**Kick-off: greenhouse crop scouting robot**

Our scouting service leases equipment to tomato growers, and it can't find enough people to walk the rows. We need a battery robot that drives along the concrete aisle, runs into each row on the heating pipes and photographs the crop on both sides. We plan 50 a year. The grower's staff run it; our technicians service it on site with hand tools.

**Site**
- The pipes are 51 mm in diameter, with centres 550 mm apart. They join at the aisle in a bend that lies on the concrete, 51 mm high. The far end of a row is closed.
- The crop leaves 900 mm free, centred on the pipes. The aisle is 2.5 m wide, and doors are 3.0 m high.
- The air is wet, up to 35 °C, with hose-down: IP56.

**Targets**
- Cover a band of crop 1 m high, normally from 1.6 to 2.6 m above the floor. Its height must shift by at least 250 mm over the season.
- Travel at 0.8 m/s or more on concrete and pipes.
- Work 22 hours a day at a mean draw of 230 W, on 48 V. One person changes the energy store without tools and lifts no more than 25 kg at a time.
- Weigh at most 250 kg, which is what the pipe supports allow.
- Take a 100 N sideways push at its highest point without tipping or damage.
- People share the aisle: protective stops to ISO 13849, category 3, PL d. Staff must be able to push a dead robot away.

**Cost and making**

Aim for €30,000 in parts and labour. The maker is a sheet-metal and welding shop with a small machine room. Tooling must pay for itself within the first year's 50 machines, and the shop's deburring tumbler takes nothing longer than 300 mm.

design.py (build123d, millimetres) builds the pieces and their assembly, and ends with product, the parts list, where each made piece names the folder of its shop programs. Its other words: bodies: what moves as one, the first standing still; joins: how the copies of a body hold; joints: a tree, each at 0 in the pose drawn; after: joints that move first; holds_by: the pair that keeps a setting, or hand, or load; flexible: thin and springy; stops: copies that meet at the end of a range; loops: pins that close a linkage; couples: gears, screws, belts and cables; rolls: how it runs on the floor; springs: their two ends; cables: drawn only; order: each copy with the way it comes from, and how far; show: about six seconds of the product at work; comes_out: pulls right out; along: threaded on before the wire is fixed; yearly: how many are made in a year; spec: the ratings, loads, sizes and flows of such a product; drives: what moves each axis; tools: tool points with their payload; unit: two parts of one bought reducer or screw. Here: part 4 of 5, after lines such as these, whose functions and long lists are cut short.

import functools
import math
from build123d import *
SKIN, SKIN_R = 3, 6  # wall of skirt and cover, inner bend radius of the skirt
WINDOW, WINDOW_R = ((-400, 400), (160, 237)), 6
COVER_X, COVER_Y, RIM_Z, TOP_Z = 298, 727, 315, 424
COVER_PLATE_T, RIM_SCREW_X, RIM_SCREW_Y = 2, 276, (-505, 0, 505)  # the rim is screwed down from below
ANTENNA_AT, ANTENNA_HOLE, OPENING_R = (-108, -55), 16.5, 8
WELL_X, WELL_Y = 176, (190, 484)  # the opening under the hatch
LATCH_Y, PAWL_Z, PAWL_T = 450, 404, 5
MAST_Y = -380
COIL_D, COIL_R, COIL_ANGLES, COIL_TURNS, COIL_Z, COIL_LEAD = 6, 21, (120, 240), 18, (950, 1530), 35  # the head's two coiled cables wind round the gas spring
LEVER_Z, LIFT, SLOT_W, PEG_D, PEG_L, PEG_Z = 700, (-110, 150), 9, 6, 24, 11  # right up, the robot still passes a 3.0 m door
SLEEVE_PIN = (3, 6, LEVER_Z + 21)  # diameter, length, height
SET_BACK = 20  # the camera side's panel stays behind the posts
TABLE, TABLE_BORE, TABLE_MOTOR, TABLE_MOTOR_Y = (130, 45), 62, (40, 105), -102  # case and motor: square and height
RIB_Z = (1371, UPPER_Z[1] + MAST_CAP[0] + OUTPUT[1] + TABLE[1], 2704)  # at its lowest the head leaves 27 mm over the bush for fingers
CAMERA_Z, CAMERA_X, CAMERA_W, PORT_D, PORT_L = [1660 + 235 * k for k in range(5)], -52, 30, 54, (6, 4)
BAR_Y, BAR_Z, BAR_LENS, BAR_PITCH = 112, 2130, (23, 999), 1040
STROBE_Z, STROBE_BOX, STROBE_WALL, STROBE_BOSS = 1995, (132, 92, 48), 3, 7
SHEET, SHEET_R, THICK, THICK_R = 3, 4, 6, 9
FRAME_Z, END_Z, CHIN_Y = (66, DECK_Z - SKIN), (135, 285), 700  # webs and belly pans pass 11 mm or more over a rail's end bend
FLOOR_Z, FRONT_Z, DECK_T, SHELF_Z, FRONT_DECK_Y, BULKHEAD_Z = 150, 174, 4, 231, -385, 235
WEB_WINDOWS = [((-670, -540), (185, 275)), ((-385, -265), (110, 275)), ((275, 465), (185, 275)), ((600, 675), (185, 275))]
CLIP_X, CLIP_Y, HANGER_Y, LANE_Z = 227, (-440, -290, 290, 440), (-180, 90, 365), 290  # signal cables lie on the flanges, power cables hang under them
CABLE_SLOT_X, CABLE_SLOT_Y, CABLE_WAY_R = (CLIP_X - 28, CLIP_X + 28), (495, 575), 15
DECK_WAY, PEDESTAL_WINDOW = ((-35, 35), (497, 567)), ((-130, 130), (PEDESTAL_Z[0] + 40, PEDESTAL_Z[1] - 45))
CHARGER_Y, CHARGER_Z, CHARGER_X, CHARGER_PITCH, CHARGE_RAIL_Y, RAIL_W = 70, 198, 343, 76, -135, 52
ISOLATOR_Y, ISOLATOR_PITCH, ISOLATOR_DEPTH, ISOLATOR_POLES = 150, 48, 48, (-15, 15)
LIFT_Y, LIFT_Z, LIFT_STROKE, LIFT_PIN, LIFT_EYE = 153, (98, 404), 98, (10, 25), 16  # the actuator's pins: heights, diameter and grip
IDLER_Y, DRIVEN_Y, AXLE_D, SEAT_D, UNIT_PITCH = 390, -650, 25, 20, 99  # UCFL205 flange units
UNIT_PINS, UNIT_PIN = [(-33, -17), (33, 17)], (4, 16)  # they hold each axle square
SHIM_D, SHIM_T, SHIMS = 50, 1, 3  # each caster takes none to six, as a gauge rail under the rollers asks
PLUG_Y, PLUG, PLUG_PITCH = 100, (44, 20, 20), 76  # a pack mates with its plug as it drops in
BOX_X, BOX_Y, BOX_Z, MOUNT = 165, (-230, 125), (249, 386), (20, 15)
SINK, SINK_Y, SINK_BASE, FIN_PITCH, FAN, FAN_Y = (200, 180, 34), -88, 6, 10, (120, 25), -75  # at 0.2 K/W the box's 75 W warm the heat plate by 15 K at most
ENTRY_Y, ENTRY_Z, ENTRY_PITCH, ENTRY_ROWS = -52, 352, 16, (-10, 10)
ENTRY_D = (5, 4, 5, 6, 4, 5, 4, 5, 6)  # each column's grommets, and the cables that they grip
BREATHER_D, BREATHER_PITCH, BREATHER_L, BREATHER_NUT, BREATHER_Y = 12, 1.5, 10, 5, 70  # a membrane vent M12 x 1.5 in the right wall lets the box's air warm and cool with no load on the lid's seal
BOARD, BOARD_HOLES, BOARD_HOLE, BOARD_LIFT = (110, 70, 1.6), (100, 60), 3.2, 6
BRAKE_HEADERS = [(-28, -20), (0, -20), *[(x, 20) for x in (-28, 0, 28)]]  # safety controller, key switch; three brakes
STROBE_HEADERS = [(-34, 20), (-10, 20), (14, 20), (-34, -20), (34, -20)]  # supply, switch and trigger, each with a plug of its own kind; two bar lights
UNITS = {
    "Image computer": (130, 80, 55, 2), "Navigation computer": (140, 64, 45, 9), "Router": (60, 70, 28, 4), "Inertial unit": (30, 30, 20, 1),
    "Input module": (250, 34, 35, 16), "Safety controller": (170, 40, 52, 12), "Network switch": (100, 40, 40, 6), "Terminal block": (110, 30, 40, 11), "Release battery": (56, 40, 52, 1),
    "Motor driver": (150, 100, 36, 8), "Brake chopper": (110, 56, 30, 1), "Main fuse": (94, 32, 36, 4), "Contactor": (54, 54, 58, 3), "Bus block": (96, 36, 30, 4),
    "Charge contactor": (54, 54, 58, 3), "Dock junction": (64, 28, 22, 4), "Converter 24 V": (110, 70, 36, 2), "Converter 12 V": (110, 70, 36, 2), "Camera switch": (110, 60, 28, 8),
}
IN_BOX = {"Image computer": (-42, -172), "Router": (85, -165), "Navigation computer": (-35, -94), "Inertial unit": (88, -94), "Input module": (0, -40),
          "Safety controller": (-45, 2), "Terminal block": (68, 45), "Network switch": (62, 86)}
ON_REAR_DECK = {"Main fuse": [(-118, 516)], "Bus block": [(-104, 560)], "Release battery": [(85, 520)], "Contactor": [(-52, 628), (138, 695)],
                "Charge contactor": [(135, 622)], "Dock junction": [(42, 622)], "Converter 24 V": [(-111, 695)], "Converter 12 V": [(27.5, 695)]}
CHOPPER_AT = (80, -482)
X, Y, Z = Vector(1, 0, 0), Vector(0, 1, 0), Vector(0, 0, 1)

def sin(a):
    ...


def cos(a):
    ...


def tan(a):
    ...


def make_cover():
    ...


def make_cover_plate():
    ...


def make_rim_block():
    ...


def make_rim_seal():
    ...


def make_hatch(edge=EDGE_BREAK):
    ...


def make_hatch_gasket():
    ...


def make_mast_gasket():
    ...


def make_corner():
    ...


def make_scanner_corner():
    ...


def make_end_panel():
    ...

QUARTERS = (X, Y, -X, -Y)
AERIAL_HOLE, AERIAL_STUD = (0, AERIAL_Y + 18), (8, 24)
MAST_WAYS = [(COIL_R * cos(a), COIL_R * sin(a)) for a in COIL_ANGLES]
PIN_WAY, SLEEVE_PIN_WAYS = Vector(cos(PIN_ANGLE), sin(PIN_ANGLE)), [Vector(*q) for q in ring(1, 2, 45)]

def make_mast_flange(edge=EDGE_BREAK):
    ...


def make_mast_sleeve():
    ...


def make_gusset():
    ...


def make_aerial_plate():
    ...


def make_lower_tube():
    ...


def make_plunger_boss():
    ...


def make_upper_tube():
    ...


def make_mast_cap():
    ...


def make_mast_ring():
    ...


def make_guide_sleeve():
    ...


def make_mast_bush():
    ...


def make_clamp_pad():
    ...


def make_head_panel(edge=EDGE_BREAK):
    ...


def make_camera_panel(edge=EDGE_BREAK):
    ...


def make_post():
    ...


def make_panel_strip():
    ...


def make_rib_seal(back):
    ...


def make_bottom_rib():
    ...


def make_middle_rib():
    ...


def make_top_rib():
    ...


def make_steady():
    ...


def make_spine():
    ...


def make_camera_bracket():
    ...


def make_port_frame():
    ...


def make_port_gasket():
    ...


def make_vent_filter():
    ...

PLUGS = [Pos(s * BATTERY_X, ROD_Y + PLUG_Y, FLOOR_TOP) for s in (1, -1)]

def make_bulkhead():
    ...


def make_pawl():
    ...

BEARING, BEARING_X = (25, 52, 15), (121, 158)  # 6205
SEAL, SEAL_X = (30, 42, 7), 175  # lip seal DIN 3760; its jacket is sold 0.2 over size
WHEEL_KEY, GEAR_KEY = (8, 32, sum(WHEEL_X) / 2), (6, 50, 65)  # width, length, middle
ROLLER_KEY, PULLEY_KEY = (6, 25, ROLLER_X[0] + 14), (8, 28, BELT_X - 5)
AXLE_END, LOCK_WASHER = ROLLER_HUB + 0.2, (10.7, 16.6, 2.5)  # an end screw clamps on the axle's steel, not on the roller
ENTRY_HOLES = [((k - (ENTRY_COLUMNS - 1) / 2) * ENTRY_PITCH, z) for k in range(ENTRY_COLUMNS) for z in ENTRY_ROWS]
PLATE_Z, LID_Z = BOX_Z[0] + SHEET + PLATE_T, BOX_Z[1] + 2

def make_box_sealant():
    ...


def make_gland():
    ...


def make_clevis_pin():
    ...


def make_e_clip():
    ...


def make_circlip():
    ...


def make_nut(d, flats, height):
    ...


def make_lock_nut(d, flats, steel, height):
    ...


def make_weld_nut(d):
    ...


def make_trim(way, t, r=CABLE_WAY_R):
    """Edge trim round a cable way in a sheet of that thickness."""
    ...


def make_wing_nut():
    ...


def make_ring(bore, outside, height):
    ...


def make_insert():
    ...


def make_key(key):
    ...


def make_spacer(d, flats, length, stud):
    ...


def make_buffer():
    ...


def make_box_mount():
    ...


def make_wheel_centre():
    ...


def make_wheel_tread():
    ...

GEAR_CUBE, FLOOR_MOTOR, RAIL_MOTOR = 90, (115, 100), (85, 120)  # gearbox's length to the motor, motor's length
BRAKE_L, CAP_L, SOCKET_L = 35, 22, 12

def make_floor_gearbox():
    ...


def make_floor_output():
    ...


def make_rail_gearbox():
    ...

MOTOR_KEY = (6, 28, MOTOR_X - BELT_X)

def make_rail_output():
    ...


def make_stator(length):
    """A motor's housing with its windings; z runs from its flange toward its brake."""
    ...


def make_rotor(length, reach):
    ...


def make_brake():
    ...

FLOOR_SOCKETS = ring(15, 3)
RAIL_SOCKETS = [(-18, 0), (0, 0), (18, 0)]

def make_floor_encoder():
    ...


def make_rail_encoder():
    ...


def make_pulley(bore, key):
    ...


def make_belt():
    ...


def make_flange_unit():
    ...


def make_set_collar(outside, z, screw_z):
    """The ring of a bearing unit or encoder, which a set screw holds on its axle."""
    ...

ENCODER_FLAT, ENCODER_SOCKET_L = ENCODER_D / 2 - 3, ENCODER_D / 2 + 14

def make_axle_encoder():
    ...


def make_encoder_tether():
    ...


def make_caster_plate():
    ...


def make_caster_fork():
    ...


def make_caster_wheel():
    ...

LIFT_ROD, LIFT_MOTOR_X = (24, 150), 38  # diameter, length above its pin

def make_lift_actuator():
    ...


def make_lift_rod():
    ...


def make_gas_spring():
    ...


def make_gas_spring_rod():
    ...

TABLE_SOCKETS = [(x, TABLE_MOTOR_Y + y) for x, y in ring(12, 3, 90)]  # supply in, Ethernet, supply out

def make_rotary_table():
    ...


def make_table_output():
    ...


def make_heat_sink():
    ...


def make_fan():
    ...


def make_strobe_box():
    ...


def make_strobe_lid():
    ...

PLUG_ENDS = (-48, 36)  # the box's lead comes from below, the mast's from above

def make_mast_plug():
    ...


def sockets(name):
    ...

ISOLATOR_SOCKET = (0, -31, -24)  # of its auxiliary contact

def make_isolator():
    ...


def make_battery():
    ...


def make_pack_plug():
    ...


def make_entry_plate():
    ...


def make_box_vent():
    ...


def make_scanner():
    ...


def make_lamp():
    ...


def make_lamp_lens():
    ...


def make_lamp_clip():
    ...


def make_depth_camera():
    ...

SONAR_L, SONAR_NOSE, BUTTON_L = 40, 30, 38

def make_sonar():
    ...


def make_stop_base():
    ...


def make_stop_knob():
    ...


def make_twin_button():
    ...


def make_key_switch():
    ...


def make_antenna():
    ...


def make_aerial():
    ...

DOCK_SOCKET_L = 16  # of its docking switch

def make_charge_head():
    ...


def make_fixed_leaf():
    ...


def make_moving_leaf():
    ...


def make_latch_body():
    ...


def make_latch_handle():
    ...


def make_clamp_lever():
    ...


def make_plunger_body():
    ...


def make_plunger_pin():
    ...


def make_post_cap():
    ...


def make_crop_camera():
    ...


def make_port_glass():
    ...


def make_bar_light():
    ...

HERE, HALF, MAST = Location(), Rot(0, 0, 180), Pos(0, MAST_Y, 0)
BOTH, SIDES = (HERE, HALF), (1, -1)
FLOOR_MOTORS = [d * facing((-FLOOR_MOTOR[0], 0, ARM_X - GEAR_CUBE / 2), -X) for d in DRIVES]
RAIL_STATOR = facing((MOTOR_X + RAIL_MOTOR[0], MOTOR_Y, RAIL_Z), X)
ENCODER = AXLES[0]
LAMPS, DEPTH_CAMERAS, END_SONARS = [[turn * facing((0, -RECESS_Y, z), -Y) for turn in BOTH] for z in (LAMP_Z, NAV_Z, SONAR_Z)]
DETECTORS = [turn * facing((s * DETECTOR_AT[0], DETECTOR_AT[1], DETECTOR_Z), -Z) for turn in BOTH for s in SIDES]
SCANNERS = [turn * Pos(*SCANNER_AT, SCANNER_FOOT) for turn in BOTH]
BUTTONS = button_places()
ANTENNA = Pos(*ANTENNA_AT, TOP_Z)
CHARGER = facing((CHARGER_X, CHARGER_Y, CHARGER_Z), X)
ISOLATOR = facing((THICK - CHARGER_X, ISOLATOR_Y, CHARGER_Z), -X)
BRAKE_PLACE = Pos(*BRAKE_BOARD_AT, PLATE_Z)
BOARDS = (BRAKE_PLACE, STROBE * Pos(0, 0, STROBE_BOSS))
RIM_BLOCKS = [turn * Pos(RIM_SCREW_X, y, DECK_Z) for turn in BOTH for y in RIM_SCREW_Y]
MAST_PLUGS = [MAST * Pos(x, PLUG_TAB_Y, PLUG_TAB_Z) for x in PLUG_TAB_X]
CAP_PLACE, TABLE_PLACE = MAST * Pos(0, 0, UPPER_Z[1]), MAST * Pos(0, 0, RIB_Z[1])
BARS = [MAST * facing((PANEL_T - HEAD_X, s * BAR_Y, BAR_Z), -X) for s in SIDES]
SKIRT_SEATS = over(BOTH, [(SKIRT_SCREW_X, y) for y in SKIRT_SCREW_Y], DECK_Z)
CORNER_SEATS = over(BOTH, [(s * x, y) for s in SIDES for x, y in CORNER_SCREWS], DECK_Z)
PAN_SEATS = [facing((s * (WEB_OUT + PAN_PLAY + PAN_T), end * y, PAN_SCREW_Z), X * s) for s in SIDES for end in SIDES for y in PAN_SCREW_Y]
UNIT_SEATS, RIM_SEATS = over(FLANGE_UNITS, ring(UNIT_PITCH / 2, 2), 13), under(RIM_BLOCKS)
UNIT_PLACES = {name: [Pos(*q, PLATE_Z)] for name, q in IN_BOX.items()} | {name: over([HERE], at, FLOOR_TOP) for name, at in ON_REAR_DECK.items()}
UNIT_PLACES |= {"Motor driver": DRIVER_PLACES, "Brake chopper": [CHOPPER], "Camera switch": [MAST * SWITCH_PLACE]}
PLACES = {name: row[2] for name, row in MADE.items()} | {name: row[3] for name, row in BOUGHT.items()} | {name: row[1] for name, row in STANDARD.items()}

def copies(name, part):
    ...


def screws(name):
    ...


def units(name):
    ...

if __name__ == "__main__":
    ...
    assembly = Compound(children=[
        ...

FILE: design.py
        *copies("End panel", make_end_panel()),  # End panel
        *copies("Corner", make_corner()),  # Corner
        *copies("Scanner corner", make_scanner_corner()),  # Scanner corner
        *copies("Cover", make_cover()),  # Cover
        *copies("Cover plate", make_cover_plate()),  # Cover plate
        *copies("Rim block", make_rim_block()),  # Rim block
        *copies("Hatch", make_hatch()),  # Hatch
        *copies("Hatch gasket", make_hatch_gasket()),  # Hatch gasket
        *copies("Pawl", make_pawl()),  # Pawl
        *copies("Mast gasket", make_mast_gasket()),  # Mast gasket
        *copies("Mast flange", make_mast_flange()),  # Mast flange
        *copies("Mast sleeve", make_mast_sleeve()),  # Mast sleeve
        *copies("Gusset", make_gusset()),  # Gusset
        *copies("Aerial plate", make_aerial_plate()),  # Aerial plate
        *copies("Lower tube", make_lower_tube()),  # Lower tube
        *copies("Upper tube", make_upper_tube()),  # Upper tube
        *copies("Mast cap", make_mast_cap()),  # Mast cap
        *copies("Mast ring", make_mast_ring()),  # Mast ring
        *copies("Guide sleeve", make_guide_sleeve()),  # Guide sleeve
        *copies("Mast bush", make_mast_bush()),  # Mast bush
        *copies("Clamp pad", make_clamp_pad()),  # Clamp pad
        *copies("Post", make_post()),  # Post
        *copies("Bottom rib", make_bottom_rib()),  # Bottom rib
        *copies("Middle rib", make_middle_rib()),  # Middle rib
        *copies("Top rib", make_top_rib()),  # Top rib
        *copies("Panel strip", make_panel_strip()),  # Panel strip
        *copies("Spine", make_spine()),  # Spine
        *copies("Steady", make_steady()),  # Steady
        *copies("Camera bracket", make_camera_bracket()),  # Camera bracket
        *copies("Head panel", make_head_panel()),  # Head panel
        *copies("Camera panel", make_camera_panel()),  # Camera panel
        *copies("Vent filter", make_vent_filter()),  # Vent filter
        *copies("Port frame", make_port_frame()),  # Port frame
        *copies("Port gasket", make_port_gasket()),  # Port gasket
        *copies("Bulkhead", make_bulkhead()),  # Bulkhead
        *copies("Plunger boss", make_plunger_boss()),  # Plunger boss
        *copies("Floor gearbox", make_floor_gearbox()),  # Floor gearbox
        *copies("Floor output", make_floor_output()),  # Floor output
        *copies("Floor stator", make_stator(FLOOR_MOTOR[1])),  # Floor stator
        *copies("Floor rotor", make_rotor(FLOOR_MOTOR[1], FLOOR_MOTOR[0] - 17.7)),  # Floor rotor
        *copies("Floor brake", make_brake()),  # Floor brake
        *copies("Floor encoder", make_floor_encoder()),  # Floor encoder
        *copies("Rail gearbox", make_rail_gearbox()),  # Rail gearbox
        *copies("Rail output", make_rail_output()),  # Rail output
        *copies("Rail stator", make_stator(RAIL_MOTOR[1])),  # Rail stator
        *copies("Rail rotor", make_rotor(RAIL_MOTOR[1], RAIL_MOTOR[0] - 40.2)),  # Rail rotor
        *copies("Rail brake", make_brake()),  # Rail brake
        *copies("Rail encoder", make_rail_encoder()),  # Rail encoder
        *copies("Wheel centre", make_wheel_centre()),  # Wheel centre
        *copies("Wheel tread", make_wheel_tread()),  # Wheel tread
        *copies("Shaft seal", make_ring(*SEAL)),  # Shaft seal
        *copies("Wheel key", make_key(WHEEL_KEY)),  # Wheel key
        *copies("Gearbox key", make_key(GEAR_KEY)),  # Gearbox key
        *copies("Roller key", make_key(ROLLER_KEY)),  # Roller key
        *copies("Pulley key", make_key(PULLEY_KEY)),  # Pulley key
        *copies("Motor key", make_key(MOTOR_KEY)),  # Motor key
        *copies("Buffer", make_buffer()),  # Buffer
        *copies("Bearing circlip", make_circlip()),  # Bearing circlip
        *copies("Lift actuator", make_lift_actuator()),  # Lift actuator
        *copies("Lift rod", make_lift_rod()),  # Lift rod
        *copies("Lift pin", make_clevis_pin()),  # Lift pin
        *copies("Lift circlip", make_e_clip()),  # Lift circlip
        *copies("Unit pin", make_ring(2.4, *UNIT_PIN)),  # Unit pin
        *copies("Flange unit", make_flange_unit()),  # Flange unit
        *copies("Flange unit ring", make_set_collar(34, (1, 36), 31.5)),  # Flange unit ring
        *copies("Axle pulley", make_pulley(AXLE_D, PULLEY_KEY[0])),  # Axle pulley
        *copies("Motor pulley", make_pulley(SEAT_D, MOTOR_KEY[0])),  # Motor pulley
        *copies("Belt", make_belt()),  # Belt
        *copies("Axle encoder", make_axle_encoder()),  # Axle encoder
        *copies("Encoder tether", make_encoder_tether()),  # Encoder tether
        *copies("Encoder hub", make_set_collar(36, (-18, 29), 23.5)),  # Encoder hub
        *copies("Caster plate", make_caster_plate()),  # Caster plate
        *copies("Caster fork", make_caster_fork()),  # Caster fork
        *copies("Caster wheel", make_caster_wheel()),  # Caster wheel
        *copies("Battery", make_battery()),  # Battery
        *copies("Pack plug", make_pack_plug()),  # Pack plug
        *copies("Heat sink", make_heat_sink()),  # Heat sink
        *copies("Fan", make_fan()),  # Fan
        *copies("Box mount", make_box_mount()),  # Box mount
        *copies("Box post", make_spacer(6, 10, LID_Z - PLATE_Z, 15)),  # Box post
        *copies("Board post", make_spacer(3, 5.5, BOARD_LIFT, 5)),  # Board post
        *copies("Entry plate", make_entry_plate()),  # Entry plate
        *copies("Box vent", make_box_vent()),  # Box vent
        *copies("Vent nut", make_nut(BREATHER_D, 17, BREATHER_NUT)),  # Vent nut
        *copies("Scanner", make_scanner()),  # Scanner
        *copies("Lamp", make_lamp()),  # Lamp
        *copies("Lamp lens", make_lamp_lens()),  # Lamp lens
        *copies("Lamp clip", make_lamp_clip()),  # Lamp clip
        *copies("Depth camera", make_depth_camera()),  # Depth camera
        *copies("Sonar", make_sonar()),  # Sonar
        *copies("Sonar nut", make_nut(18, 24, 4)),  # Sonar nut
        *copies("Stop base", make_stop_base()),  # Stop base
        *copies("Stop knob", make_stop_knob()),  # Stop knob
        *copies("Twin button", make_twin_button()),  # Twin button
        *copies("Key switch", make_key_switch()),  # Key switch
        *copies("Panel nut", make_nut(22, 27, 5)),  # Panel nut
        *copies("Antenna", make_antenna()),  # Antenna
        *copies("Antenna nut", make_nut(16, 20, 4)),  # Antenna nut
        *copies("Aerial", make_aerial()),  # Aerial
        *copies("Charge head", make_charge_head()),  # Charge head
        *copies("Hinge base", make_fixed_leaf()),  # Hinge base
        *copies("Hinge leaf", make_moving_leaf()),  # Hinge leaf
        *copies("Latch body", make_latch_body()),  # Latch body
        *copies("Latch handle", make_latch_handle()),  # Latch handle
        *copies("Clamp lever", make_clamp_lever()),  # Clamp lever
        *copies("Plunger body", make_plunger_body()),  # Plunger body
        *copies("Plunger pin", make_plunger_pin()),  # Plunger pin
        *copies("Post cap", make_post_cap()),  # Post cap
        *copies("Crop camera", make_crop_camera()),  # Crop camera
        *copies("Port glass", make_port_glass()),  # Port glass
        *copies("Bar light", make_bar_light()),  # Bar light
        *units("Image computer"),  # Image computer
        *units("Router"),  # Router
        *units("Navigation computer"),  # Navigation computer
        *units("Inertial unit"),  # Inertial unit
        *units("Input module"),  # Input module
        *units("Safety controller"),  # Safety controller
        *units("Network switch"),  # Network switch
        *units("Terminal block"),  # Terminal block
        *units("Release battery"),  # Release battery
        *units("Main fuse"),  # Main fuse
        *copies("Isolator", make_isolator()),  # Isolator
        *units("Contactor"),  # Contactor
        *units("Charge contactor"),  # Charge contactor
        *units("Dock junction"),  # Dock junction
        *units("Bus block"),  # Bus block
        *units("Converter 24 V"),  # Converter 24 V
        *units("Converter 12 V"),  # Converter 12 V
        *units("Motor driver"),  # Motor driver
        *units("Brake chopper"),  # Brake chopper
        *units("Camera switch"),  # Camera switch
        *copies("Rim seal", make_rim_seal()),  # Rim seal
        *copies("Head panel seal", make_rib_seal(0)),  # Head panel seal
        *copies("Camera panel seal", make_rib_seal(SET_BACK)),  # Camera panel seal
        *copies("Box sealant", make_box_sealant()),  # Box sealant
        *copies("Front window trim", make_trim(WEB_WINDOWS[0], SHEET)),  # Front window trim
        *copies("Rear window trim", make_trim(WEB_WINDOWS[3], SHEET)),  # Rear window trim
        *copies("Slot trim", make_trim((CABLE_SLOT_X, CABLE_SLOT_Y), SHEET)),  # Slot trim
        *copies("Deck trim", make_trim(DECK_WAY, DECK_T)),  # Deck trim
        *copies("Pedestal trim", make_trim(PEDESTAL_WINDOW, THICK)),  # Pedestal trim
        *copies("Side window trim", make_trim(WINDOW, SKIN, WINDOW_R)),  # Side window trim
        *copies("Weld nut M5", make_weld_nut(5)),  # Weld nut M5
        *copies("Weld nut M6", make_weld_nut(6)),  # Weld nut M6
        *copies("Weld nut M8", make_weld_nut(8)),  # Weld nut M8
        *copies("Weld nut M14", make_weld_nut(14)),  # Weld nut M14
        *copies("Lock washer", make_ring(*LOCK_WASHER)),  # Lock washer
        *copies("Sealing washer", make_ring(6.2, 11, 1)),  # Sealing washer
        *copies("Sleeve pin", make_ring(1.8, *SLEEVE_PIN[:2])),  # Sleeve pin
        *copies("Stop pin", make_ring(3.6, PEG_D, PEG_L)),  # Stop pin
        *copies("Gas spring", make_gas_spring()),  # Gas spring
        *copies("Gas spring rod", make_gas_spring_rod()),  # Gas spring rod
        *copies("Rotary table", make_rotary_table()),  # Rotary table
        *copies("Table output", make_table_output()),  # Table output
        *copies("Mast plug", make_mast_plug()),  # Mast plug
        *copies("Aerial plug", make_mast_plug()),  # Aerial plug
        *copies("Plug nut", make_nut(16, 20, 4)),  # Plug nut
        *copies("Strobe box", make_strobe_box()),  # Strobe box

        *copies("Strobe lid", make_strobe_lid()),  # Strobe lid
        *copies("Bearing inner ring", make_ring(BEARING[0], 33.6, BEARING[2])),  # Bearing inner ring
        *copies("Bearing outer ring", make_ring(34, *BEARING[1:])),  # Bearing outer ring
        *screws("Housing screw"),  # Housing screw
        *screws("End screw"),  # End screw
        *screws("Pivot screw"),  # Pivot screw
        *copies("Buffer nut", make_nut(8, 13, 6.8)),  # Buffer nut
        *screws("Unit bolt"),  # Unit bolt
        *copies("Unit washer", make_ring(15, 28, 2.5)),  # Unit washer
        *screws("Ring set screw"),  # Ring set screw
        *screws("Pulley set screw"),  # Pulley set screw
        *screws("Encoder screw"),  # Encoder screw
        *screws("Gearbox screw"),  # Gearbox screw
        *copies("Bracket washer", make_ring(8.4, 16, 1.6)),  # Bracket washer
        *screws("Bracket screw"),  # Bracket screw
        *copies("Caster nut", make_nut(12, 18, 10.8)),  # Caster nut
        *screws("Pan screw"),  # Pan screw
        *screws("Deck screw"),  # Deck screw
        *screws("Plate screw"),  # Plate screw
        *screws("Entry screw"),  # Entry screw
        *copies("Entry nut", make_lock_nut(4, 7, 3.2, 5)),  # Entry nut
        *screws("Board screw"),  # Board screw
        *screws("Lid screw"),  # Lid screw
        *screws("Sink screw"),  # Sink screw
        *screws("Clip screw"),  # Clip screw
        *screws("Battery rod"),  # Battery rod
        *copies("Rod nut", make_nut(6, 10, 5.2)),  # Rod nut
        *copies("Wing nut", make_wing_nut()),  # Wing nut
        *screws("Rail screw"),  # Rail screw
        *screws("Isolator screw"),  # Isolator screw
        *screws("Fitting screw"),  # Fitting screw
        *screws("End panel screw"),  # End panel screw
        *screws("Scanner screw"),  # Scanner screw
        *screws("Levelling screw"),  # Levelling screw
        *copies("Corner washer", make_ring(6.4, 12, 1.6)),  # Corner washer
        *screws("Corner screw"),  # Corner screw
        *screws("Skirt screw"),  # Skirt screw
        *copies("Cover washer", make_ring(6.4, 12, 1.6)),  # Cover washer
        *screws("Cover screw"),  # Cover screw
        *copies("Cover nut", make_lock_nut(6, 10, 5.2, 7)),  # Cover nut
        *copies("Rim insert", make_insert()),  # Rim insert
        *screws("Rim screw"),  # Rim screw
        *screws("Hinge screw"),  # Hinge screw
        *screws("Leaf screw"),  # Leaf screw
        *copies("Leaf nut", make_lock_nut(5, 8, 4.7, 6.2)),  # Leaf nut
        *screws("Pawl screw"),  # Pawl screw
        *screws("Foot screw"),  # Foot screw
        *screws("Aerial screw"),  # Aerial screw
        *copies("Sleeve washer", make_ring(4.3, 9, 0.8)),  # Sleeve washer
        *screws("Sleeve screw"),  # Sleeve screw
        *copies("Bush washer", make_ring(3.2, 7, 0.5)),  # Bush washer
        *screws("Bush screw"),  # Bush screw
        *copies("Gas spring nut", make_nut(8, 13, 6.8)),  # Gas spring nut
        *copies("Mast gland", make_gland()),  # Mast gland
        *copies("Head gland", make_gland()),  # Head gland
        *screws("Table screw"),  # Table screw
        *screws("Cap screw"),  # Cap screw
        *screws("Steady screw"),  # Steady screw
        *copies("Steady washer", make_ring(5.3, 10, 1)),  # Steady washer
        *copies("Steady nut", make_lock_nut(5, 8, 4.7, 6.2)),  # Steady nut
        *screws("Camera screw"),  # Camera screw
        *screws("Spine screw"),  # Spine screw
        *copies("Spine nut", make_lock_nut(4, 7, 3.2, 5)),  # Spine nut
        *screws("Strobe screw"),  # Strobe screw
        *copies("Strobe gland", make_gland()),  # Strobe gland
        *screws("Bar screw"),  # Bar screw
        *screws("Panel screw"),  # Panel screw
    ])


def station(body, at, to):
    return [body, [round(v, 2) for v in at], [round(v, 4) for v in to]]


def cable(d, colour, *way):
    """A cable along straight runs with round bends; a point is on the frame, or is (body, point)."""
    way = [q if isinstance(q, tuple) and isinstance(q[0], str) else ("frame", q) for q in way]
    on, p = [q[0] for q in way], [Vector(q[1]) for q in way]
    run = [(b - a).normalized() for a, b in zip(p, p[1:])]
    want = [0, *(3.6 * d * tan(u.get_angle(v) / 2) for u, v in zip(run, run[1:])), 0]
    room = [min(1, ((b - a).length - 1) / max(u + v, 0.1)) for a, b, u, v in zip(p, p[1:], want, want[1:])]
    through = [(on[0], p[0], run[0])]
    for k in range(1, len(p) - 1):
        reach = max(want[k] * min(room[k - 1], room[k]), 0.4)
        through += [(on[k], p[k] - run[k - 1] * reach, run[k - 1]), (on[k], p[k] + run[k] * reach, run[k])]
    through.append((on[-1], p[-1], run[-1]))
    return {"d": d, "finish": colour + " rubber", "through": [station(*q) for q in through]}


def spot(place, x=0, y=0, z=0):
    return (place * Pos(x, y, z)).position


def port(name, k, copy=0):
    return spot(UNIT_PLACES[name][copy], *sockets(name)[0][k], UNITS[name][2] + 8)


def header(k):
    return spot(BRAKE_PLACE, *BRAKE_HEADERS[k], BOARD_LIFT + BOARD[2] + 10)


def up(point, z):
    return Vector(point.X, point.Y, z)


def link(d, colour, a, b, z):
    """A short lead between two sockets that face up."""
    return cable(d, colour, a, up(a, z), up(b, z), b)


def from_box(colour, way, side, slot, *rest):
    """A cable of the size of its grommet in the entry plate."""
    return cable(ENTRY_D[slot // 2], colour, *way(side, slot, *rest))


def leave_box(side, slot, start):
    y, z = ENTRY_Y + ENTRY_HOLES[slot][0], ENTRY_Z + ENTRY_HOLES[slot][1]
    return [start, up(start, z), (side * (BOX_X - 16), y, z), (side * (CLIP_X - 26 + 6.5 * (slot // 2)), y, z)]


def lane(side, slot, start, leave):
    """From a socket in the box, through the entry plate, and along the frame's flange as far as y = leave."""
    way = leave_box(side, slot, start)
    (x, y, _), z = way[-1], FRAME_Z[1] + 10 + 7 * (slot % 2)
    return [*way, (x, y + math.copysign(100, leave), z), (x, leave, z)]


def to_bay(side, slot, start, end, *rest):
    return [*lane(side, slot, start, end * (560 + 2 * slot)), (side * 150, end * (560 + 2 * slot), 322), *rest]


def to_fitting(side, slot, start, end, place, depth):
    return to_bay(side, slot, start, end, spot(place, z=-depth - 32), spot(place, z=-depth))


def to_corner(side, slot, start, end, *rest):
    way = lane(side, slot, start, end * (CABLE_SLOT_Y[0] - 30))
    return [*way, (side * (CLIP_X - 12 + 2 * slot), end * (CABLE_SLOT_Y[0] + 15), way[-1][2]), (side * (CLIP_X + 5), end * (CABLE_SLOT_Y[1] + 40), 262), *rest]


def to_scanner(side, slot, start, end, place):
    return to_corner(side, slot, start, end, spot(place, z=-48), spot(place, z=-14))


def to_detector(side, slot, start, end, place):
    return to_corner(side, slot, start, end, spot(place, z=-SONAR_L - 40), spot(place, z=-SONAR_L))


def to_socket(side, slot, start, end, socket):
    return to_bay(side, slot, start, end, up(socket, 290), socket)


def under_pedestal(side, slot, start, leave, x):
    way = lane(side, slot, start, leave)
    return [*way, (x, leave, way[-1][2])]


def floor_socket(s, k):
    """Two points of a lead as it leaves a floor motor."""
    q = spot(FLOOR_MOTORS[s < 0], *FLOOR_SOCKETS[k], FLOOR_MOTOR[1] + BRAKE_L + CAP_L + SOCKET_L)
    return ("right arm" if s > 0 else "left arm", q), q - Y * (90 + 15 * k)


def rail_socket(k):
    """Two points of a lead as it comes down behind the front deck to the rail motor."""
    q = spot(RAIL_STATOR, 29 + SOCKET_L, RAIL_SOCKETS[k][0], RAIL_MOTOR[1] + BRAKE_L + CAP_L / 2)
    return q + Y * (76 - 12 * k), q


def floor_lead(d, colour, s, k):
    socket, end, z = port("Motor driver", 6 + k, 1 + s), floor_socket(s, k), 310 - 14 * k
    return cable(d, colour, socket, up(socket, z), (s * 95, -420, z), end[1], end[0])


def rail_lead(d, colour, k):
    socket, end, z = port("Motor driver", 6 + k, 1), rail_socket(k), 340 - 12 * k
    return cable(d, colour, socket, up(socket, z), up(end[0], z), *end)


def to_motor(side, slot, start, near, socket):
    return [*under_pedestal(side, slot, start, near.Y, near.X), near, socket]


def through_deck(side, slot, start, x, *rest):
    """Down through the rear deck, to what lies under the packs."""
    y = DECK_WAY[1][1] - 14
    way = lane(side, slot, start, y)
    return [*way, (x, y, way[-1][2]), (x, y, rest[0].Z), *rest]


def to_actuator(side, slot, start):
    way, socket = lane(side, slot, start, LIFT_Y), Vector(LIFT_MOTOR_X + 21, LIFT_Y, LIFT_Z[1] - 35)
    return [*way, (160, LIFT_Y, way[-1][2]), socket + X * 40, ("actuator", socket)]


def to_fan(side, slot, start):
    socket = Vector(side * 40, FAN_Y - FAN[0] / 2, BOX_Z[0] - SINK[2] - 12)
    return to_motor(side, slot, start, Vector(socket.X, MAST_Y + 110, socket.Z), socket)


def to_antenna(side, slot, start):
    way = leave_box(side, slot, start)
    return [*way, (way[-1][0], ANTENNA_AT[1], 398), (*ANTENNA_AT, 398), spot(ANTENNA, z=-11)]


def to_plug(side, slot, start, k, x, y):
    """Down at (x, y) under the pedestal, and from below into one of the mast's plugs."""
    socket = spot(MAST_PLUGS[k], z=PLUG_ENDS[0])
    return [*under_pedestal(side, slot, start, y, x), (x, y, socket.Z - 24), socket - Z * 24, socket]


def mast_tail(d, colour, k, gland, top):
    """From one of the mast's plugs up through a gland in the flange."""
    socket, end = spot(MAST_PLUGS[k], z=PLUG_ENDS[1]), spot(MAST, *gland, top)
    return cable(d, colour, socket, up(socket, 358), up(end, 358), end)


def in_head(*points):
    return [("head", q if isinstance(q, Vector) else Vector(q) + Y * MAST_Y) for q in points]


def coiled(colour, k, *rest):
    """A coiled cable from its plug to the head. It is gripped at both ends, and its coil stays in the upper tube's smooth bore, with the gas spring for a guide.
    From the lowest setting to the highest, 2.3 m of it stretch from 400 to 660 mm; with the head turned as well, its bends keep a radius of 20 mm."""
    low, steps = COIL_Z[0] + COIL_LEAD, 4 * COIL_TURNS - 2
    rise, coil = (COIL_Z[1] - COIL_LEAD - low) / steps, []
    for n in range(steps + 1):
        a = COIL_ANGLES[k] + 90 * (n + 1)
        coil.append(station("head", spot(MAST, COIL_R * cos(a), COIL_R * sin(a), low + n * rise), Vector(-sin(a), cos(a), rise / (COIL_R * math.pi / 2)).normalized()))
    tail = mast_tail(COIL_D, colour, k, MAST_WAYS[k], TOP_Z)
    lead = cable(COIL_D, colour, *in_head((*MAST_WAYS[k], COIL_Z[1]), (*MAST_WAYS[k], RIB_Z[1] + 46), *rest))
    return tail | {"through": [*tail["through"], station("head", spot(MAST, *MAST_WAYS[k], COIL_Z[0]), Z), *coil, *lead["through"]]}


def table_socket(k):
    q = spot(TABLE_PLACE, *TABLE_SOCKETS[k], TABLE_MOTOR[1] + 8)
    return q + Z * (30 + 20 * k), q


def strobe_header(k):
    q = spot(BOARDS[1], *STROBE_HEADERS[k], BOARD_LIFT + BOARD[2] + 10)
    return q - X * 71, q


def switch_port(k):
    q = port("Camera switch", k)
    return q - X * 30, q


def camera_lead(k):
    side, z = 62 + 7 * k, CAMERA_Z[k]
    near, x = switch_port(k + 3), CAMERA_X + 34
    return cable(5, "green", *in_head(*near[::-1], (near[0].X, side, near[0].Z + math.copysign(45, z - near[0].Z)), (x, side, z), (x, CAMERA_W / 2 + 8, z)))


def button_link(a, b):
    return cable(4, "grey", spot(a, z=-BUTTON_L), spot(a, z=-BUTTON_L - 45), spot(b, z=-BUTTON_L - 45), spot(b, z=-BUTTON_L))


def pack_lead(s):
    socket, plug, x, z = port("Main fuse", 2 + (s < 0)), spot(PLUGS[s < 0], -s * PLUG[0] / 2, 0, -20), s * 14, 247 + 7 * s
    return cable(TRUNK_D, "red", plug, (x, plug.Y, plug.Z), (x, socket.Y, plug.Z), (x, socket.Y, z), up(socket, z), socket)


def pack_data(s):
    plug = spot(PLUGS[s < 0], 0, PLUG[1] / 2, -20)
    return s * 8, plug + Y * 45, plug


def isolator_lead(k, socket):
    pole, x, y = spot(ISOLATOR, ISOLATOR_POLES[k], 0, -ISOLATOR_DEPTH), -250 + 12 * k, 616 + 16 * k
    return cable(TRUNK_D, "red", socket, up(socket, 252), (socket.X, y, 252), (x, y, 252), (x, 480, LANE_Z), (x, pole.Y, LANE_Z), (x, pole.Y, pole.Z), pole)


def dock_lead(d, k, z, *way):
    """From the dock junction, at that height, along the given way."""
    socket = port("Dock junction", k)
    return cable(d, "grey", socket, up(socket, z), *way)


IO, NAV, IMAGE, SAFE, NET, FEED = [functools.partial(port, name) for name in ("Input module", "Navigation computer", "Image computer", "Safety controller", "Network switch", "Terminal block")]
TRUNK_D = 11  # 2 x 6 mm2, for 44 A
CHARGE_IN, TRUNK_OUT, TRUNK_IN, TRUNK_END = port("Charge contactor", 2), port("Contactor", 0, 1), port("Motor driver", 1), port("Motor driver", 0, 2)
TAP_12, CONVERTER_12, CHOPPER_IN, RELEASE = port("Bus block", 2), port("Converter 12 V", 0), port("Brake chopper", 0), port("Release battery", 0)
DOCK_SWITCH, AUXILIARY = spot(CHARGER, z=-DOCK_SOCKET_L), spot(ISOLATOR, *ISOLATOR_SOCKET)
EXPOSURE = Vector(CAMERA_X + 34, MAST_Y - CAMERA_W / 2 - 8, CAMERA_Z[2])

# Rails
#   48 V, 40 A: each pack > its 40 A fuse > the trunk's 40 A fuse > isolator > bus block > contactors 1 and 2 in series > three drivers and the brake chopper
#               (14 to 18 A each at peak torque; floor and rail drives never peak together)
#   48 V, 30 A: charge head > charge contactor > its own 40 A fuse > the packs' fuses. This is the packs' side of the isolator, so OFF leaves the bus dead on the dock too.
#   48 V, 0.1 A: the dock's side of the charge head > docking switch > dock junction > the isolator's auxiliary contact > the charge contactor's coil, all grey.
#               The dock is live once the head is mated, and the packs give nothing to this, so flat ones are woken and charged. Undocked, the lead outside the skirt is dead.
#   48 V, 10 A: the bus block's fused taps > both converters, which stay on in a stop
#   24 V, 10 A: converter > terminal block > safety controller, input module, and up the mast to rotary table, strobe board and camera switch
#   12 V, 10 A: converter > terminal block > both computers, network switch, router, fan
#   24 V, 1 A: release battery > key switch > brake board; the key's second contact makes the safety controller keep the drives off
# Current flows both ways through each pack's switch, which joins the other pack once their voltages match. A stop from 1.05 m/s gives back 125 J at 360 W:
#   the packs take it, and when they are full or the contactors are open the chopper does, up to 12 A and 690 W.
# The stop, category 3: both contacts of each stop button and both outputs of each scanner go to inputs of their own on the safety controller, yellow.
#   It lets the drivers ramp down, then opens its outputs: safe torque off (two channels, beside the drivers' 24 V logic supply), contactor 1, contactor 2,
#   the lift's supply, the rotary table's supply, and both poles of the floor brakes and of the rail brake. Each contactor's lead brings its mirror contact back.
# Loads; each cable holds both poles
#   floor and rail motors: their driver, orange; their Hall sensors and encoders: the same driver, green; drivers: CAN from the navigation computer, violet
#   three brakes: brake board, grey; lift actuator: the input module's bridge, orange; axle encoder: its 24 V counter, green
#   sonars, rail detectors, twin buttons, lamps, and the dock junction's relay, which says that the robot is docked: input module, grey
#   depth cameras, inertial unit and the packs' management: navigation computer
#   rotary table with its brake and encoder: its own driver, on the switched pair of the mast's red cable, whose other pair it passes on; commands: camera switch, green
#   crop cameras: camera switch, with power over Ethernet, green; their PTP clocks open all five shutters within a microsecond,
#   and the middle camera's exposure output fires the strobe board, black; bar lights: strobe board
CABLES = [
    pack_lead(1), pack_lead(-1),
    cable(12, "#8fa5ad", spot(CHARGER, -31, 0, 44), (CHARGER_X + 44, -30, CHARGER_Z - 4), (384, -140, 186), (377, -255, 202), (352, -350, 222), (300, -385, 245), (245, -385, 275), (240, -300, LANE_Z),
          (240, 480, LANE_Z), (240, CHARGE_IN.Y, 263), up(CHARGE_IN, 263), CHARGE_IN),
    link(TRUNK_D, "red", port("Charge contactor", 1), port("Main fuse", 1), 268),
    dock_lead(4, 0, 226, (-20, 646, 226), (-213, 646, 226), (-213, 480, LANE_Z), (-213, 290, LANE_Z), (-213, 215, 268), up(AUXILIARY, 268), AUXILIARY),
    dock_lead(5, 2, 234, (90, 646, 234), (252, 646, 234), (252, 480, LANE_Z), (252, 20, LANE_Z), (290, 20, 240), DOCK_SWITCH - X * 37, DOCK_SWITCH),
    link(4, "grey", port("Dock junction", 3), port("Charge contactor", 0), 240),
    isolator_lead(0, port("Main fuse", 0)), isolator_lead(1, port("Bus block", 0)),
    link(TRUNK_D, "red", port("Bus block", 3), port("Contactor", 0), 266),
    link(TRUNK_D, "red", port("Contactor", 2), port("Contactor", 2, 1), 284),
    link(6, "red", port("Bus block", 1), port("Converter 24 V", 1), 244),
    cable(6, "red", TAP_12, up(TAP_12, 244), (TAP_12.X, 668, 244), up(CONVERTER_12, 244), CONVERTER_12),
    cable(4, "red", RELEASE, up(RELEASE, 280), spot(BUTTONS[3], 7, 0, -BUTTON_L - 32), spot(BUTTONS[3], 7, 0, -BUTTON_L)),
    cable(TRUNK_D, "red", TRUNK_END, up(TRUNK_END, 274), (80, -620, 274), up(CHOPPER_IN, 274), CHOPPER_IN),
    cable(TRUNK_D, "red", TRUNK_OUT, up(TRUNK_OUT, 262), (-60, 650, 262), (-226, 650, 262), (-226, 480, LANE_Z), (-226, -480, LANE_Z), (-226, -635, 264), up(TRUNK_IN, 264), TRUNK_IN),
    *[link(d, colour, port("Motor driver", n, k), port("Motor driver", n + 1, k + 1), z) for k in (0, 1) for n, d, colour, z in ((0, TRUNK_D, "red", 264), (2, 5, "violet", 246), (4, 6, "yellow", 246))],
    *[floor_lead(d, colour, s, k) for s in SIDES for k, (d, colour) in enumerate(((8, "orange"), (6, "green")))],
    rail_lead(8, "orange", 0), rail_lead(6, "green", 1),
    # left flange
    from_box("yellow", to_scanner, -1, 0, SAFE(0), -1, SCANNERS[0]),
    from_box("yellow", to_fitting, -1, 1, SAFE(1), -1, BUTTONS[1], BUTTON_L),
    from_box("grey", to_detector, -1, 2, IO(0), -1, DETECTORS[1]),
    from_box("grey", to_fitting, -1, 3, IO(1), -1, LAMPS[0], 12),
    *[from_box("grey", to_motor, -1, 4 + k, header(2 + k), *floor_socket(s, 2)[::-1]) for k, s in enumerate((-1, 1))],
    from_box("red", to_plug, -1, 6, FEED(0), 1, -115, -275),
    from_box("yellow", to_socket, -1, 7, SAFE(2), -1, port("Motor driver", 5)),
    from_box("black", to_antenna, -1, 8, port("Router", 0)),
    from_box("black", to_fan, -1, 9, FEED(3)),
    from_box("yellow", to_fitting, -1, 10, SAFE(3), 1, BUTTONS[4], BUTTON_L),
    from_box("grey", to_fitting, -1, 11, header(1), 1, BUTTONS[3], BUTTON_L),
    from_box("grey", to_detector, -1, 12, IO(2), 1, DETECTORS[2]),
    from_box("grey", to_fitting, -1, 13, IO(3), 1, LAMPS[1], 12),
    *[from_box("yellow", to_socket, -1, 14 + k, SAFE(4 + k), 1, port("Contactor", 1, k)) for k in (0, 1)],
    from_box("red", to_socket, -1, 16, FEED(1), 1, port("Converter 24 V", 0)),
    from_box("red", to_socket, -1, 17, FEED(2), 1, port("Converter 12 V", 1)),
    # right flange
    from_box("black", to_fitting, 1, 0, NAV(4), -1, DEPTH_CAMERAS[0], 12),
    from_box("violet", to_socket, 1, 1, NAV(5), -1, port("Motor driver", 2, 2)),
    from_box("grey", to_detector, 1, 2, IO(7), -1, DETECTORS[0]),
    from_box("grey", to_fitting, 1, 3, IO(8), -1, END_SONARS[0], SONAR_L),
    from_box("grey", to_motor, 1, 4, header(4), *rail_socket(2)),
    from_box("violet", through_deck, 1, 5, NAV(7), *pack_data(-1)),
    from_box("green", to_plug, 1, 6, NET(3), 0, 160, -345),
    from_box("grey", to_fitting, 1, 7, IO(9), -1, BUTTONS[2], BUTTON_L),
    from_box("black", to_plug, 1, 8, port("Router", 1), 2, 113, -335),
    from_box("grey", to_detector, 1, 9, IO(10), 1, DETECTORS[3]),
    from_box("yellow", to_scanner, 1, 10, SAFE(10), 1, SCANNERS[1]),
    from_box("black", to_fitting, 1, 11, NAV(6), 1, DEPTH_CAMERAS[1], 12),
    from_box("grey", to_fitting, 1, 12, IO(11), 1, END_SONARS[1], SONAR_L),
    from_box("grey", to_socket, 1, 13, IO(12), 1, port("Dock junction", 1)),
    from_box("green", through_deck, 1, 14, IO(13), 0, spot(ENCODER, ENCODER_SOCKET_L)),
    from_box("violet", through_deck, 1, 15, NAV(8), *pack_data(1)),
    from_box("orange", to_actuator, 1, 16, IO(14)),
    from_box("grey", to_fitting, 1, 17, IO(15), 1, BUTTONS[5], BUTTON_L),
    button_link(BUTTONS[0], BUTTONS[2]),
    # in the box
    *[link(4, "red", FEED(4 + k), q, 338) for k, q in enumerate((SAFE(6), IO(6), NAV(0), IMAGE(0), NET(0), port("Router", 2)))],
    *[link(4, "green", NET(k), q, 372) for k, q in ((1, SAFE(7)), (2, NAV(1)), (4, IMAGE(1)), (5, port("Router", 3)))],
    link(6, "yellow", SAFE(8), header(0), 352), link(5, "yellow", SAFE(9), IO(5), 346), link(4, "yellow", SAFE(11), FEED(10), 346),
    link(4, "violet", NAV(2), IO(4), 352), link(4, "black", NAV(3), port("Inertial unit", 0), 330),
    # in the mast
    coiled("green", 0, (-40, 50, 1630), (-58, 50, 1700), *switch_port(2)),
    coiled("red", 1, (-45, -55, 1630), (-45, -70, table_socket(0)[0].Z), *table_socket(0)),
    mast_tail(4, "black", 2, AERIAL_HOLE, TOP_Z + AERIAL_STUD[0]),
    # in the head
    cable(5, "green", *in_head(*table_socket(1)[::-1], (-48, -70, 1735), *switch_port(1))),
    cable(6, "red", *in_head(*table_socket(2)[::-1], (-30, -85, 1830), (-84, -65, 1900), *strobe_header(0))),
    *[camera_lead(k) for k in range(len(CAMERA_Z))],
    cable(5, "red", *in_head(*strobe_header(1)[::-1], (-84, -45, 1920), (-70, -45, 1830), *switch_port(0))),
    cable(4, "black", *in_head(EXPOSURE, EXPOSURE - Y * 30, (-84, -30, CAMERA_Z[2] - 60), *strobe_header(2))),
    *[cable(5, "grey", *in_head(*strobe_header(k)[::-1], (-84, s * 70, STROBE_Z + 60), (-36, s * 85, BAR_Z - 20), spot(bar, 0, -60, -62), spot(bar, 0, -60, -30))) for k, bar, s in zip((4, 3), BARS, SIDES)],
]


# ================================================================ bodies, joins and order of assembly
def of(name, *numbers):
    return [f"{name}-{k}" for k in numbers or range(1, len(PLACES[name]) + 1)]


def each(*names):
    return [copy for name in names for copy in of(name)]


def nth(k, *names):
    """The k-th half of the copies of each piece: what belongs to the right (1) or left (2) drive, to the front or rear end, or to the idler or the driven axle."""
    return [copy for name in names for copy in of(name)[(k - 1) * len(PLACES[name]) // 2:k * len(PLACES[name]) // 2]]


def put(copies, way, travel):
    return {"put": copies, "from": list(way), "travel": travel}


def fit(copies, travel=40):
    """Steps for screws, nuts and fittings, each of which comes along its own z axis."""
    ways = {}
    for copy in copies:
        name, _, k = copy.rpartition("-")
        ways.setdefault(tuple(round(v, 4) + 0 for v in PLACES[name][int(k) - 1].z_axis.direction), []).append(copy)
    return [put(found, way, travel) for way, found in ways.items()]


def group(name, first, *steps):
    return {"group": name, "steps": [{"put": first}, *steps]}


def joined(kind, a, b):
    return [[u, v, kind] for u in a for v in b]


def paired(kind, a, b):
    return [[u, v, kind] for u, v in zip(a, b)]


FLOOR_GEARMOTOR = ("Floor gearbox", "Floor output", "Floor stator", "Floor rotor", "Floor brake", "Floor encoder")
RAIL_GEARMOTOR = ("Rail gearbox", "Rail output", "Rail stator", "Rail rotor", "Rail brake", "Rail encoder")
CROSS_PIECES = each("Rear deck", "Front deck", "End plate", "Pedestal", "Hinge wall", "Shelf", "Latch wall", "Bulkhead")
HAND = {1: "right", 2: "left"}
TRIMS = ("Front window trim", "Rear window trim", "Slot trim", "Deck trim", "Pedestal trim")
CORNERS = ("front right", "front left", "rear right", "rear left")


def members(seats):
    return ["Right member-1" if seat.position.X > 0 else "Left member-1" for seat in seats]


# The sheet that carries each weld nut
NUT_SHEETS = dict(zip(each("Weld nut M5", "Weld nut M6", "Weld nut M8", "Weld nut M14"), [
    *members(PAN_SEATS), *of("End plate", 1) * 4, *of("End plate", 2) * 4,
    *members(SKIRT_SEATS + CORNER_SEATS), *of("Skirt bracket"), *of("Hinge wall") * 4, *of("Shelf") * 4, *of("Front deck") * 4, *members(UNIT_SEATS)]))


def with_nuts(copies):
    return [f"@{copy.lower()} with nuts" if copy in NUT_SHEETS.values() else copy for copy in copies]


def floor_drive(k):
    name, out = HAND[k], X * SIDES[k - 1]
    inner, outer = nth(k, "Bearing inner ring"), nth(k, "Bearing outer ring")
    return [
        group(f"{name} shaft", of("Wheel shaft", k), put([inner[0], outer[0]], -out, 115), put([inner[1], outer[1]], out, 95)),
        group(f"{name} hub", of("Bearing housing", k), put(of("Shaft seal", k), -out, 75), put([f"@{name} shaft"], -out, 140), put(of("Bearing circlip", k), -out, 100),
              put(of("Seal sleeve", k), out, 80), put(of("Gearbox key", k), Y, 15)),
        group(f"{name} drive", of("Swing arm", k), put(of("Arm tail", k) + of("Spring seat", k), out, 40), put(of("Pivot tube", k), -out, 80), *fit(of("Pivot bush", 2 * k - 1, 2 * k)), put([f"@{name} hub"], out, 100),
              put(nth(k, *FLOOR_GEARMOTOR), -out, 100), *fit(nth(k, "Housing screw"), 80), *fit(of("Buffer", k)), put(of("Spring", k), Z, 40)),
    ]


def lift_pin(k):
    return [put(of("Lift pin", k), X, 35), put(of("Lift circlip", k), -Y, 20)]


def flange_units(k):
    return [put([f"Flange unit-{n}", f"Flange unit ring-{n}"], X * s, 120) for n, s in zip((2 * k - 1, 2 * k), SIDES)]


def caster(k):
    unit, shims = [f"{name}-{k}" for name in ("Caster plate", "Caster fork", "Caster wheel")], of("Caster shim")[SHIMS * (k - 1):SHIMS * k]
    return [group(f"caster {k}", unit, *[put([shim], Z, 30) for shim in shims]), put([f"@caster {k}"], -Z, 80)]


def end_of_base(k):
    out = Y * -SIDES[k - 1]
    return [
        group(f"end {k}", of("End panel", k), put(nth(k, "Lamp", "Lamp lens", "Lamp clip"), out, 30), *fit(of("Depth camera", k) + of("Sonar", k), 60),
              *fit(of("Fitting screw", 2 * k - 1, 2 * k, 2 * k + 3, 2 * k + 4) + of("Sonar nut", k), 45)),
        *fit(of("Sonar", 2 * k + 1, 2 * k + 2), 70), *fit(of("Sonar nut", 2 * k + 1, 2 * k + 2), 42),
        put(of("Corner", k) + of("Scanner corner", k), Z, 240), *fit(nth(k, "Corner washer"), 20), *fit(nth(k, "Corner screw"), 20),
        put([f"@end {k}"], out, 80), *fit(nth(k, "End panel screw")),
    ]


ORDER = [
    # the frame: nuts are welded to its sheets, and the sheets to each other in a jig
    *[group(f"{sheet.lower()} with nuts", [sheet], *fit([nut for nut, on in NUT_SHEETS.items() if on == sheet])) for sheet in dict.fromkeys(NUT_SHEETS.values())],
    {"put": with_nuts(of("Right member"))},
    *[put([copy], -X, 60) for copy in with_nuts(CROSS_PIECES)], put(with_nuts(of("Left member")), -X, 60),
    *[put(of("Caster pad", k, k + 2), X * s, 60) for k, s in zip((1, 2), SIDES)],
    *[put(of("Caster cheek", k, k + 2) + of("Detector arm", k, 5 - k), X * s, 200) for k, s in zip((1, 2), SIDES)],
    *[put([copy], X * s, 200) for k, s in zip((1, 2), SIDES) for copy in with_nuts(nth(k, "Skirt bracket"))], put(of("Charge rail"), X, 200), put(of("Switch rail"), -X, 200),
    put(of("Lift rib"), -Y, 80), put(of("Pack guide"), Z, 280), put(of("Scanner bracket", 1), -X, 60), put(of("Scanner bracket", 2), X, 60),
    put(of("Plug tab"), -Z, 200), put(of("Aerial plug"), -Z, 220), {"put": of("Plug nut", 3), "path": [[0, 0, 40], [240, 0, 0]]},
    put(of("Mast plug"), -Z, 220), *[{"put": of("Plug nut", k), "path": [[0, 0, 40], [200 * s, 0, 0]]} for k, s in zip((1, 2), SIDES)],
    *fit(of("Cable clip")), *fit(of("Clip screw")),
    {"put": each(*TRIMS), "in_place": "threaded"},  # each is pushed onto its edge bit by bit
    *fit(of("Levelling screw"), 15), *fit(of("Scanner")), *fit(of("Scanner screw"), 220),
    # floor drives and their lift: each is held in place in a jig, and the pivot shaft slides through all three
    put(each("Lift actuator", "Lift rod"), -Z, 380), *lift_pin(2), *fit(of("Buffer", 3, 4, 5, 6)), *fit(of("Buffer nut", 1, 2), 220), {"put": of("Buffer nut", 3, 4), "path": [[0, 0, 20], [0, -60, 0], [0, 0, 200]]},
    *floor_drive(1), *floor_drive(2),
    group("lift", of("Lift lever"), put(of("Lift hub"), X, 60), put(of("Stop bar"), -Z, 20), *fit(of("Pivot bush", 5, 6)), *fit(of("Buffer", 7, 8))),
    put(["@right drive"], -Z, 220), put(["@left drive"], -Z, 220), put(["@lift"], -Z, 220), put(of("Pivot shaft"), X, 400), *fit(of("Lock washer", 7)), *fit(of("Pivot screw")), *lift_pin(1),
    put(of("Wheel key"), Y, 15), *[{"put": nth(k, "Wheel centre", "Wheel tread"), "path": [[60 * s, 0, 0], [0, 0, -220]]} for k, s in zip((1, 2), SIDES)],
    # rail axles
    group("idler", of("Idler axle"), put(each("Axle encoder", "Encoder hub", "Encoder tether"), X, 320), *fit(of("Ring set screw", 5), 15), *flange_units(1), *fit(of("Ring set screw", 1, 2), 15)),
    group("rail drive", of("Motor bracket"), put(each(*RAIL_GEARMOTOR), X, 120), *fit(of("Gearbox screw"), 70), put(of("Motor key"), Y, 15), put(of("Motor pulley"), -X, 70),
          *fit(of("Pulley set screw", 2), 14)),
    # The belt goes over the axle's end on the bench. To change it, the axle drops out of the webs' open slots.
    group("driven axle", of("Driven axle"), put(of("Pulley key"), Y, 15), put(of("Axle pulley"), -X, 190), *fit(of("Pulley set screw", 1), 20), put(["@rail drive"], Y, 60),
          {"put": of("Belt"), "in_place": "threaded"}, *flange_units(2), *fit(of("Ring set screw", 3, 4), 15)),
    put(["@idler"], -Z, 130), put(["@driven axle"], -Z, 150), *fit(of("Unit pin"), 25), *fit(of("Unit washer"), 25), *fit(of("Unit bolt")),
    *fit(of("Encoder screw")), *fit(of("Bracket washer"), 20), *fit(of("Bracket screw"), 25),
    *fit(of("Battery rod"), 300), *fit(of("Rod nut"), 20), put(of("Belly pan"), -Z, 50), *fit(of("Pan screw"), 12),
    put(of("Roller key"), Y, 15), *[group(f"roller {k}", of("Driven roller", k), put(of("Roller tread", k), X * -s, 80)) for k, s in zip((1, 2), SIDES)],  # the tread is vulcanised on in its mould
    *fit(of("Idler roller"), 90), put(["@roller 1"], X, 90), put(["@roller 2"], -X, 90), *fit(of("End washer")), *fit(of("Lock washer")[:6]), *fit(of("End screw")),
    # The casters are shimmed with the rollers on a gauge rail, and the frame weighted as in use.
    *[step for k in (1, 2, 3, 4) for step in caster(k)], *fit(of("Caster nut")),
    # electrics
    put(each(*ON_REAR_DECK, "Motor driver", "Pack plug"), Z, 300), {"put": of("Brake chopper"), "path": [[0, 0, 100], [-CHOPPER_AT[0], 0, 0], [0, -130, 0], [0, 0, 200]]},
    *fit(of("Deck screw")), *fit(of("Box mount")),
    group("heat plate", of("Heat plate"), put(each(*IN_BOX), Z, 80), *fit(of("Plate screw") + nth(1, "Board post"), 70), *fit(of("Brake board"), 70), *fit(nth(1, "Board screw"), 70)),
    group("box", of("Box"), {"put": of("Box sealant"), "in_place": "poured"}, put(["@heat plate"], Z, 160), put(each("Heat sink", "Fan"), -Z, 20), *fit(of("Sink screw"), 60),
          *fit(of("Entry plate")), *fit(of("Entry screw")), *fit(of("Entry nut"), 15), *fit(of("Box vent"), 20), *fit(of("Vent nut"), 15)),
    put(["@box"], Z, 200), *fit(of("Box post"), 170),
    group("lid", of("Box lid"), put(of("Lid gasket"), -Z, 20)),
    put(["@lid"], Z, 60), *fit(of("Sealing washer")), *fit(of("Lid screw")),
    *fit(of("Charge head")), {"put": of("Isolator"), "path": [[29, 0, 0], [0, 0, -250]]}, *fit(each("Rail screw", "Isolator screw")),
    # skirt, cover, batteries and hatch
    *end_of_base(1), *end_of_base(2), put(of("Side panel", 1), X, 130), put(of("Side panel", 2), -X, 130), *fit(of("Skirt screw"), 20),
    {"put": of("Side window trim"), "in_place": "threaded"}, put(of("Mast gasket"), Z, 30),
    *[group(f"rim block {k}", of("Rim block", k), *fit(of("Rim insert", k), 15)) for k in range(1, len(RIM_BLOCKS) + 1)],
    group("cover", of("Cover"), put(of("Rim seal"), -Z, 20), put(of("Hatch gasket"), Z, 20), *[put(nth(k, "Stop base", "Stop knob"), PLACES["Stop base"][k - 1].z_axis.direction, 60) for k in (1, 2)],
          *[put([f"@rim block {k}"], X * (-1 if k <= len(RIM_SCREW_Y) else 1), 40) for k in range(1, len(RIM_BLOCKS) + 1)],
          put(of("Cover plate"), -Z, 20), *fit(of("Cover washer")), *fit(of("Cover screw")), *fit(of("Cover nut")),
          *fit(each("Twin button", "Key switch", "Antenna"), 60), *fit(of("Panel nut", 1, 2, 3, 4, 5, 6) + of("Antenna nut"), 45)),
    put(["@cover"], Z, 150), *fit(of("Rim screw"), 20), put(of("Battery"), Z, 300), put(of("Battery clamp"), Z, 50), *fit(of("Wing nut")),
    group("hatch", of("Hatch"), put(each("Latch body", "Latch handle"), Z, 45), *fit(of("Panel nut", 7)), put(of("Pawl"), -Z, 15), *fit(of("Pawl screw")),
          *[put(nth(k, "Hinge base", "Hinge leaf"), Z, 20) for k in (1, 2)], *fit(of("Leaf screw")), *fit(of("Leaf nut"))),
    {"put": ["@hatch"], "turn": {"at": [0, WELL_Y[1], PAWL_Z], "axis": [1, 0, 0], "angle": -3}, "path": [[0, -14, 0], [0, 0, 80]]}, *fit(of("Hinge screw")),
    # mast: its cables are gripped in the flange on the bench, and drawn up through upper tube and table as these go on; their plugs are fitted behind the glands
    group("mast foot", of("Mast flange"), put(of("Mast sleeve"), Z, 30), put(of("Gusset"), Z, 160), put(of("Aerial plate"), Z, 160), put(of("Lower tube"), Z, 160), *fit(of("Plunger boss")),
          *fit(of("Sleeve washer"), 12), *fit(of("Sleeve screw"), 12), put(of("Aerial"), Y, 40), *fit(of("Aerial screw")), *fit(of("Mast gland"), 15)),
    put(["@mast foot"], Z, 40), *fit(of("Foot screw"), 20), put(each("Gas spring", "Gas spring rod"), Z, 850),
    group("upper mast", of("Upper tube"), put(of("Mast cap"), Z, 20), put(of("Mast ring"), -Z, 70), put(of("Mast bush"), -Z, 600), put(of("Guide sleeve"), -Z, 80), *fit(of("Sleeve pin"), 15)),
    put(["@upper mast"], Z, 950), *fit(of("Stop pin"), 30),

    *[put(of("Clamp pad", k + 1), way, 30) for k, way in enumerate(QUARTERS)], *fit(of("Clamp lever")),
    *fit(of("Bush washer")), *fit(of("Bush screw")), put(each("Plunger body", "Plunger pin"), PIN_WAY, 40),
    # head
    *[group(f"camera {k}", of("Camera bracket", k), put(of("Crop camera", k), Z, 20), *fit(of("Camera screw", 2 * k - 1, 2 * k), 12)) for k in range(1, 6)],
    group("head", of("Spine"), put(of("Middle rib"), -Z, 30), put(of("Top rib"), Z, 30), put(of("Post", 1), -Y, 100), put(of("Post", 2), Y, 100), put(of("Bottom rib"), -Z, 160),
          put(of("Panel strip", 1, 2), X, 100), put(of("Panel strip", 3, 4), -X, 100), *fit(of("Post cap")),
          {"put": each("Rotary table", "Table output"), "path": [[0, 0, -118], [-200, 0, 0]]}, *fit(of("Table screw"), 20),
          *[put([f"@camera {k}"], -X, 120) for k in range(1, 6)], *fit(each("Camera switch", "Strobe box"), 100), *fit(of("Spine screw"), 14), *fit(of("Spine nut")),
          *fit(nth(2, "Board post"), 100), *fit(of("Strobe board"), 100), *fit(nth(2, "Board screw"), 100), *fit(of("Strobe lid"), 60), *fit(each("Strobe screw", "Strobe gland")),
          put(of("Head panel seal"), X, 100), put(of("Camera panel seal"), -X, 100)),
    put(["@head"], Z, 360), *[{"put": nth(k, "Cap screw"), "path": [[0, 0, -160], [200 * s, 0, 0]]} for k, s in zip((1, 2), SIDES)], *fit(of("Gas spring nut"), 20), *fit(of("Head gland"), 15),
    *[put(of("Steady", k), X * s, 120) for k, s in zip((1, 2), SIDES)], *fit(of("Steady screw"), 30), *fit(of("Steady washer"), 15), *fit(of("Steady nut"), 15),
    group("head panel", of("Head panel"), *fit(of("Vent filter"), 15)),
    group("camera panel", of("Camera panel"), *fit(of("Port frame")), *fit(of("Port gasket")), *fit(of("Port glass")), put(of("Bar light"), X, 100), *fit(of("Bar screw"))),
    put(["@head panel"], X, 120), put(["@camera panel"], -X, 120), *fit(of("Panel screw")),
]
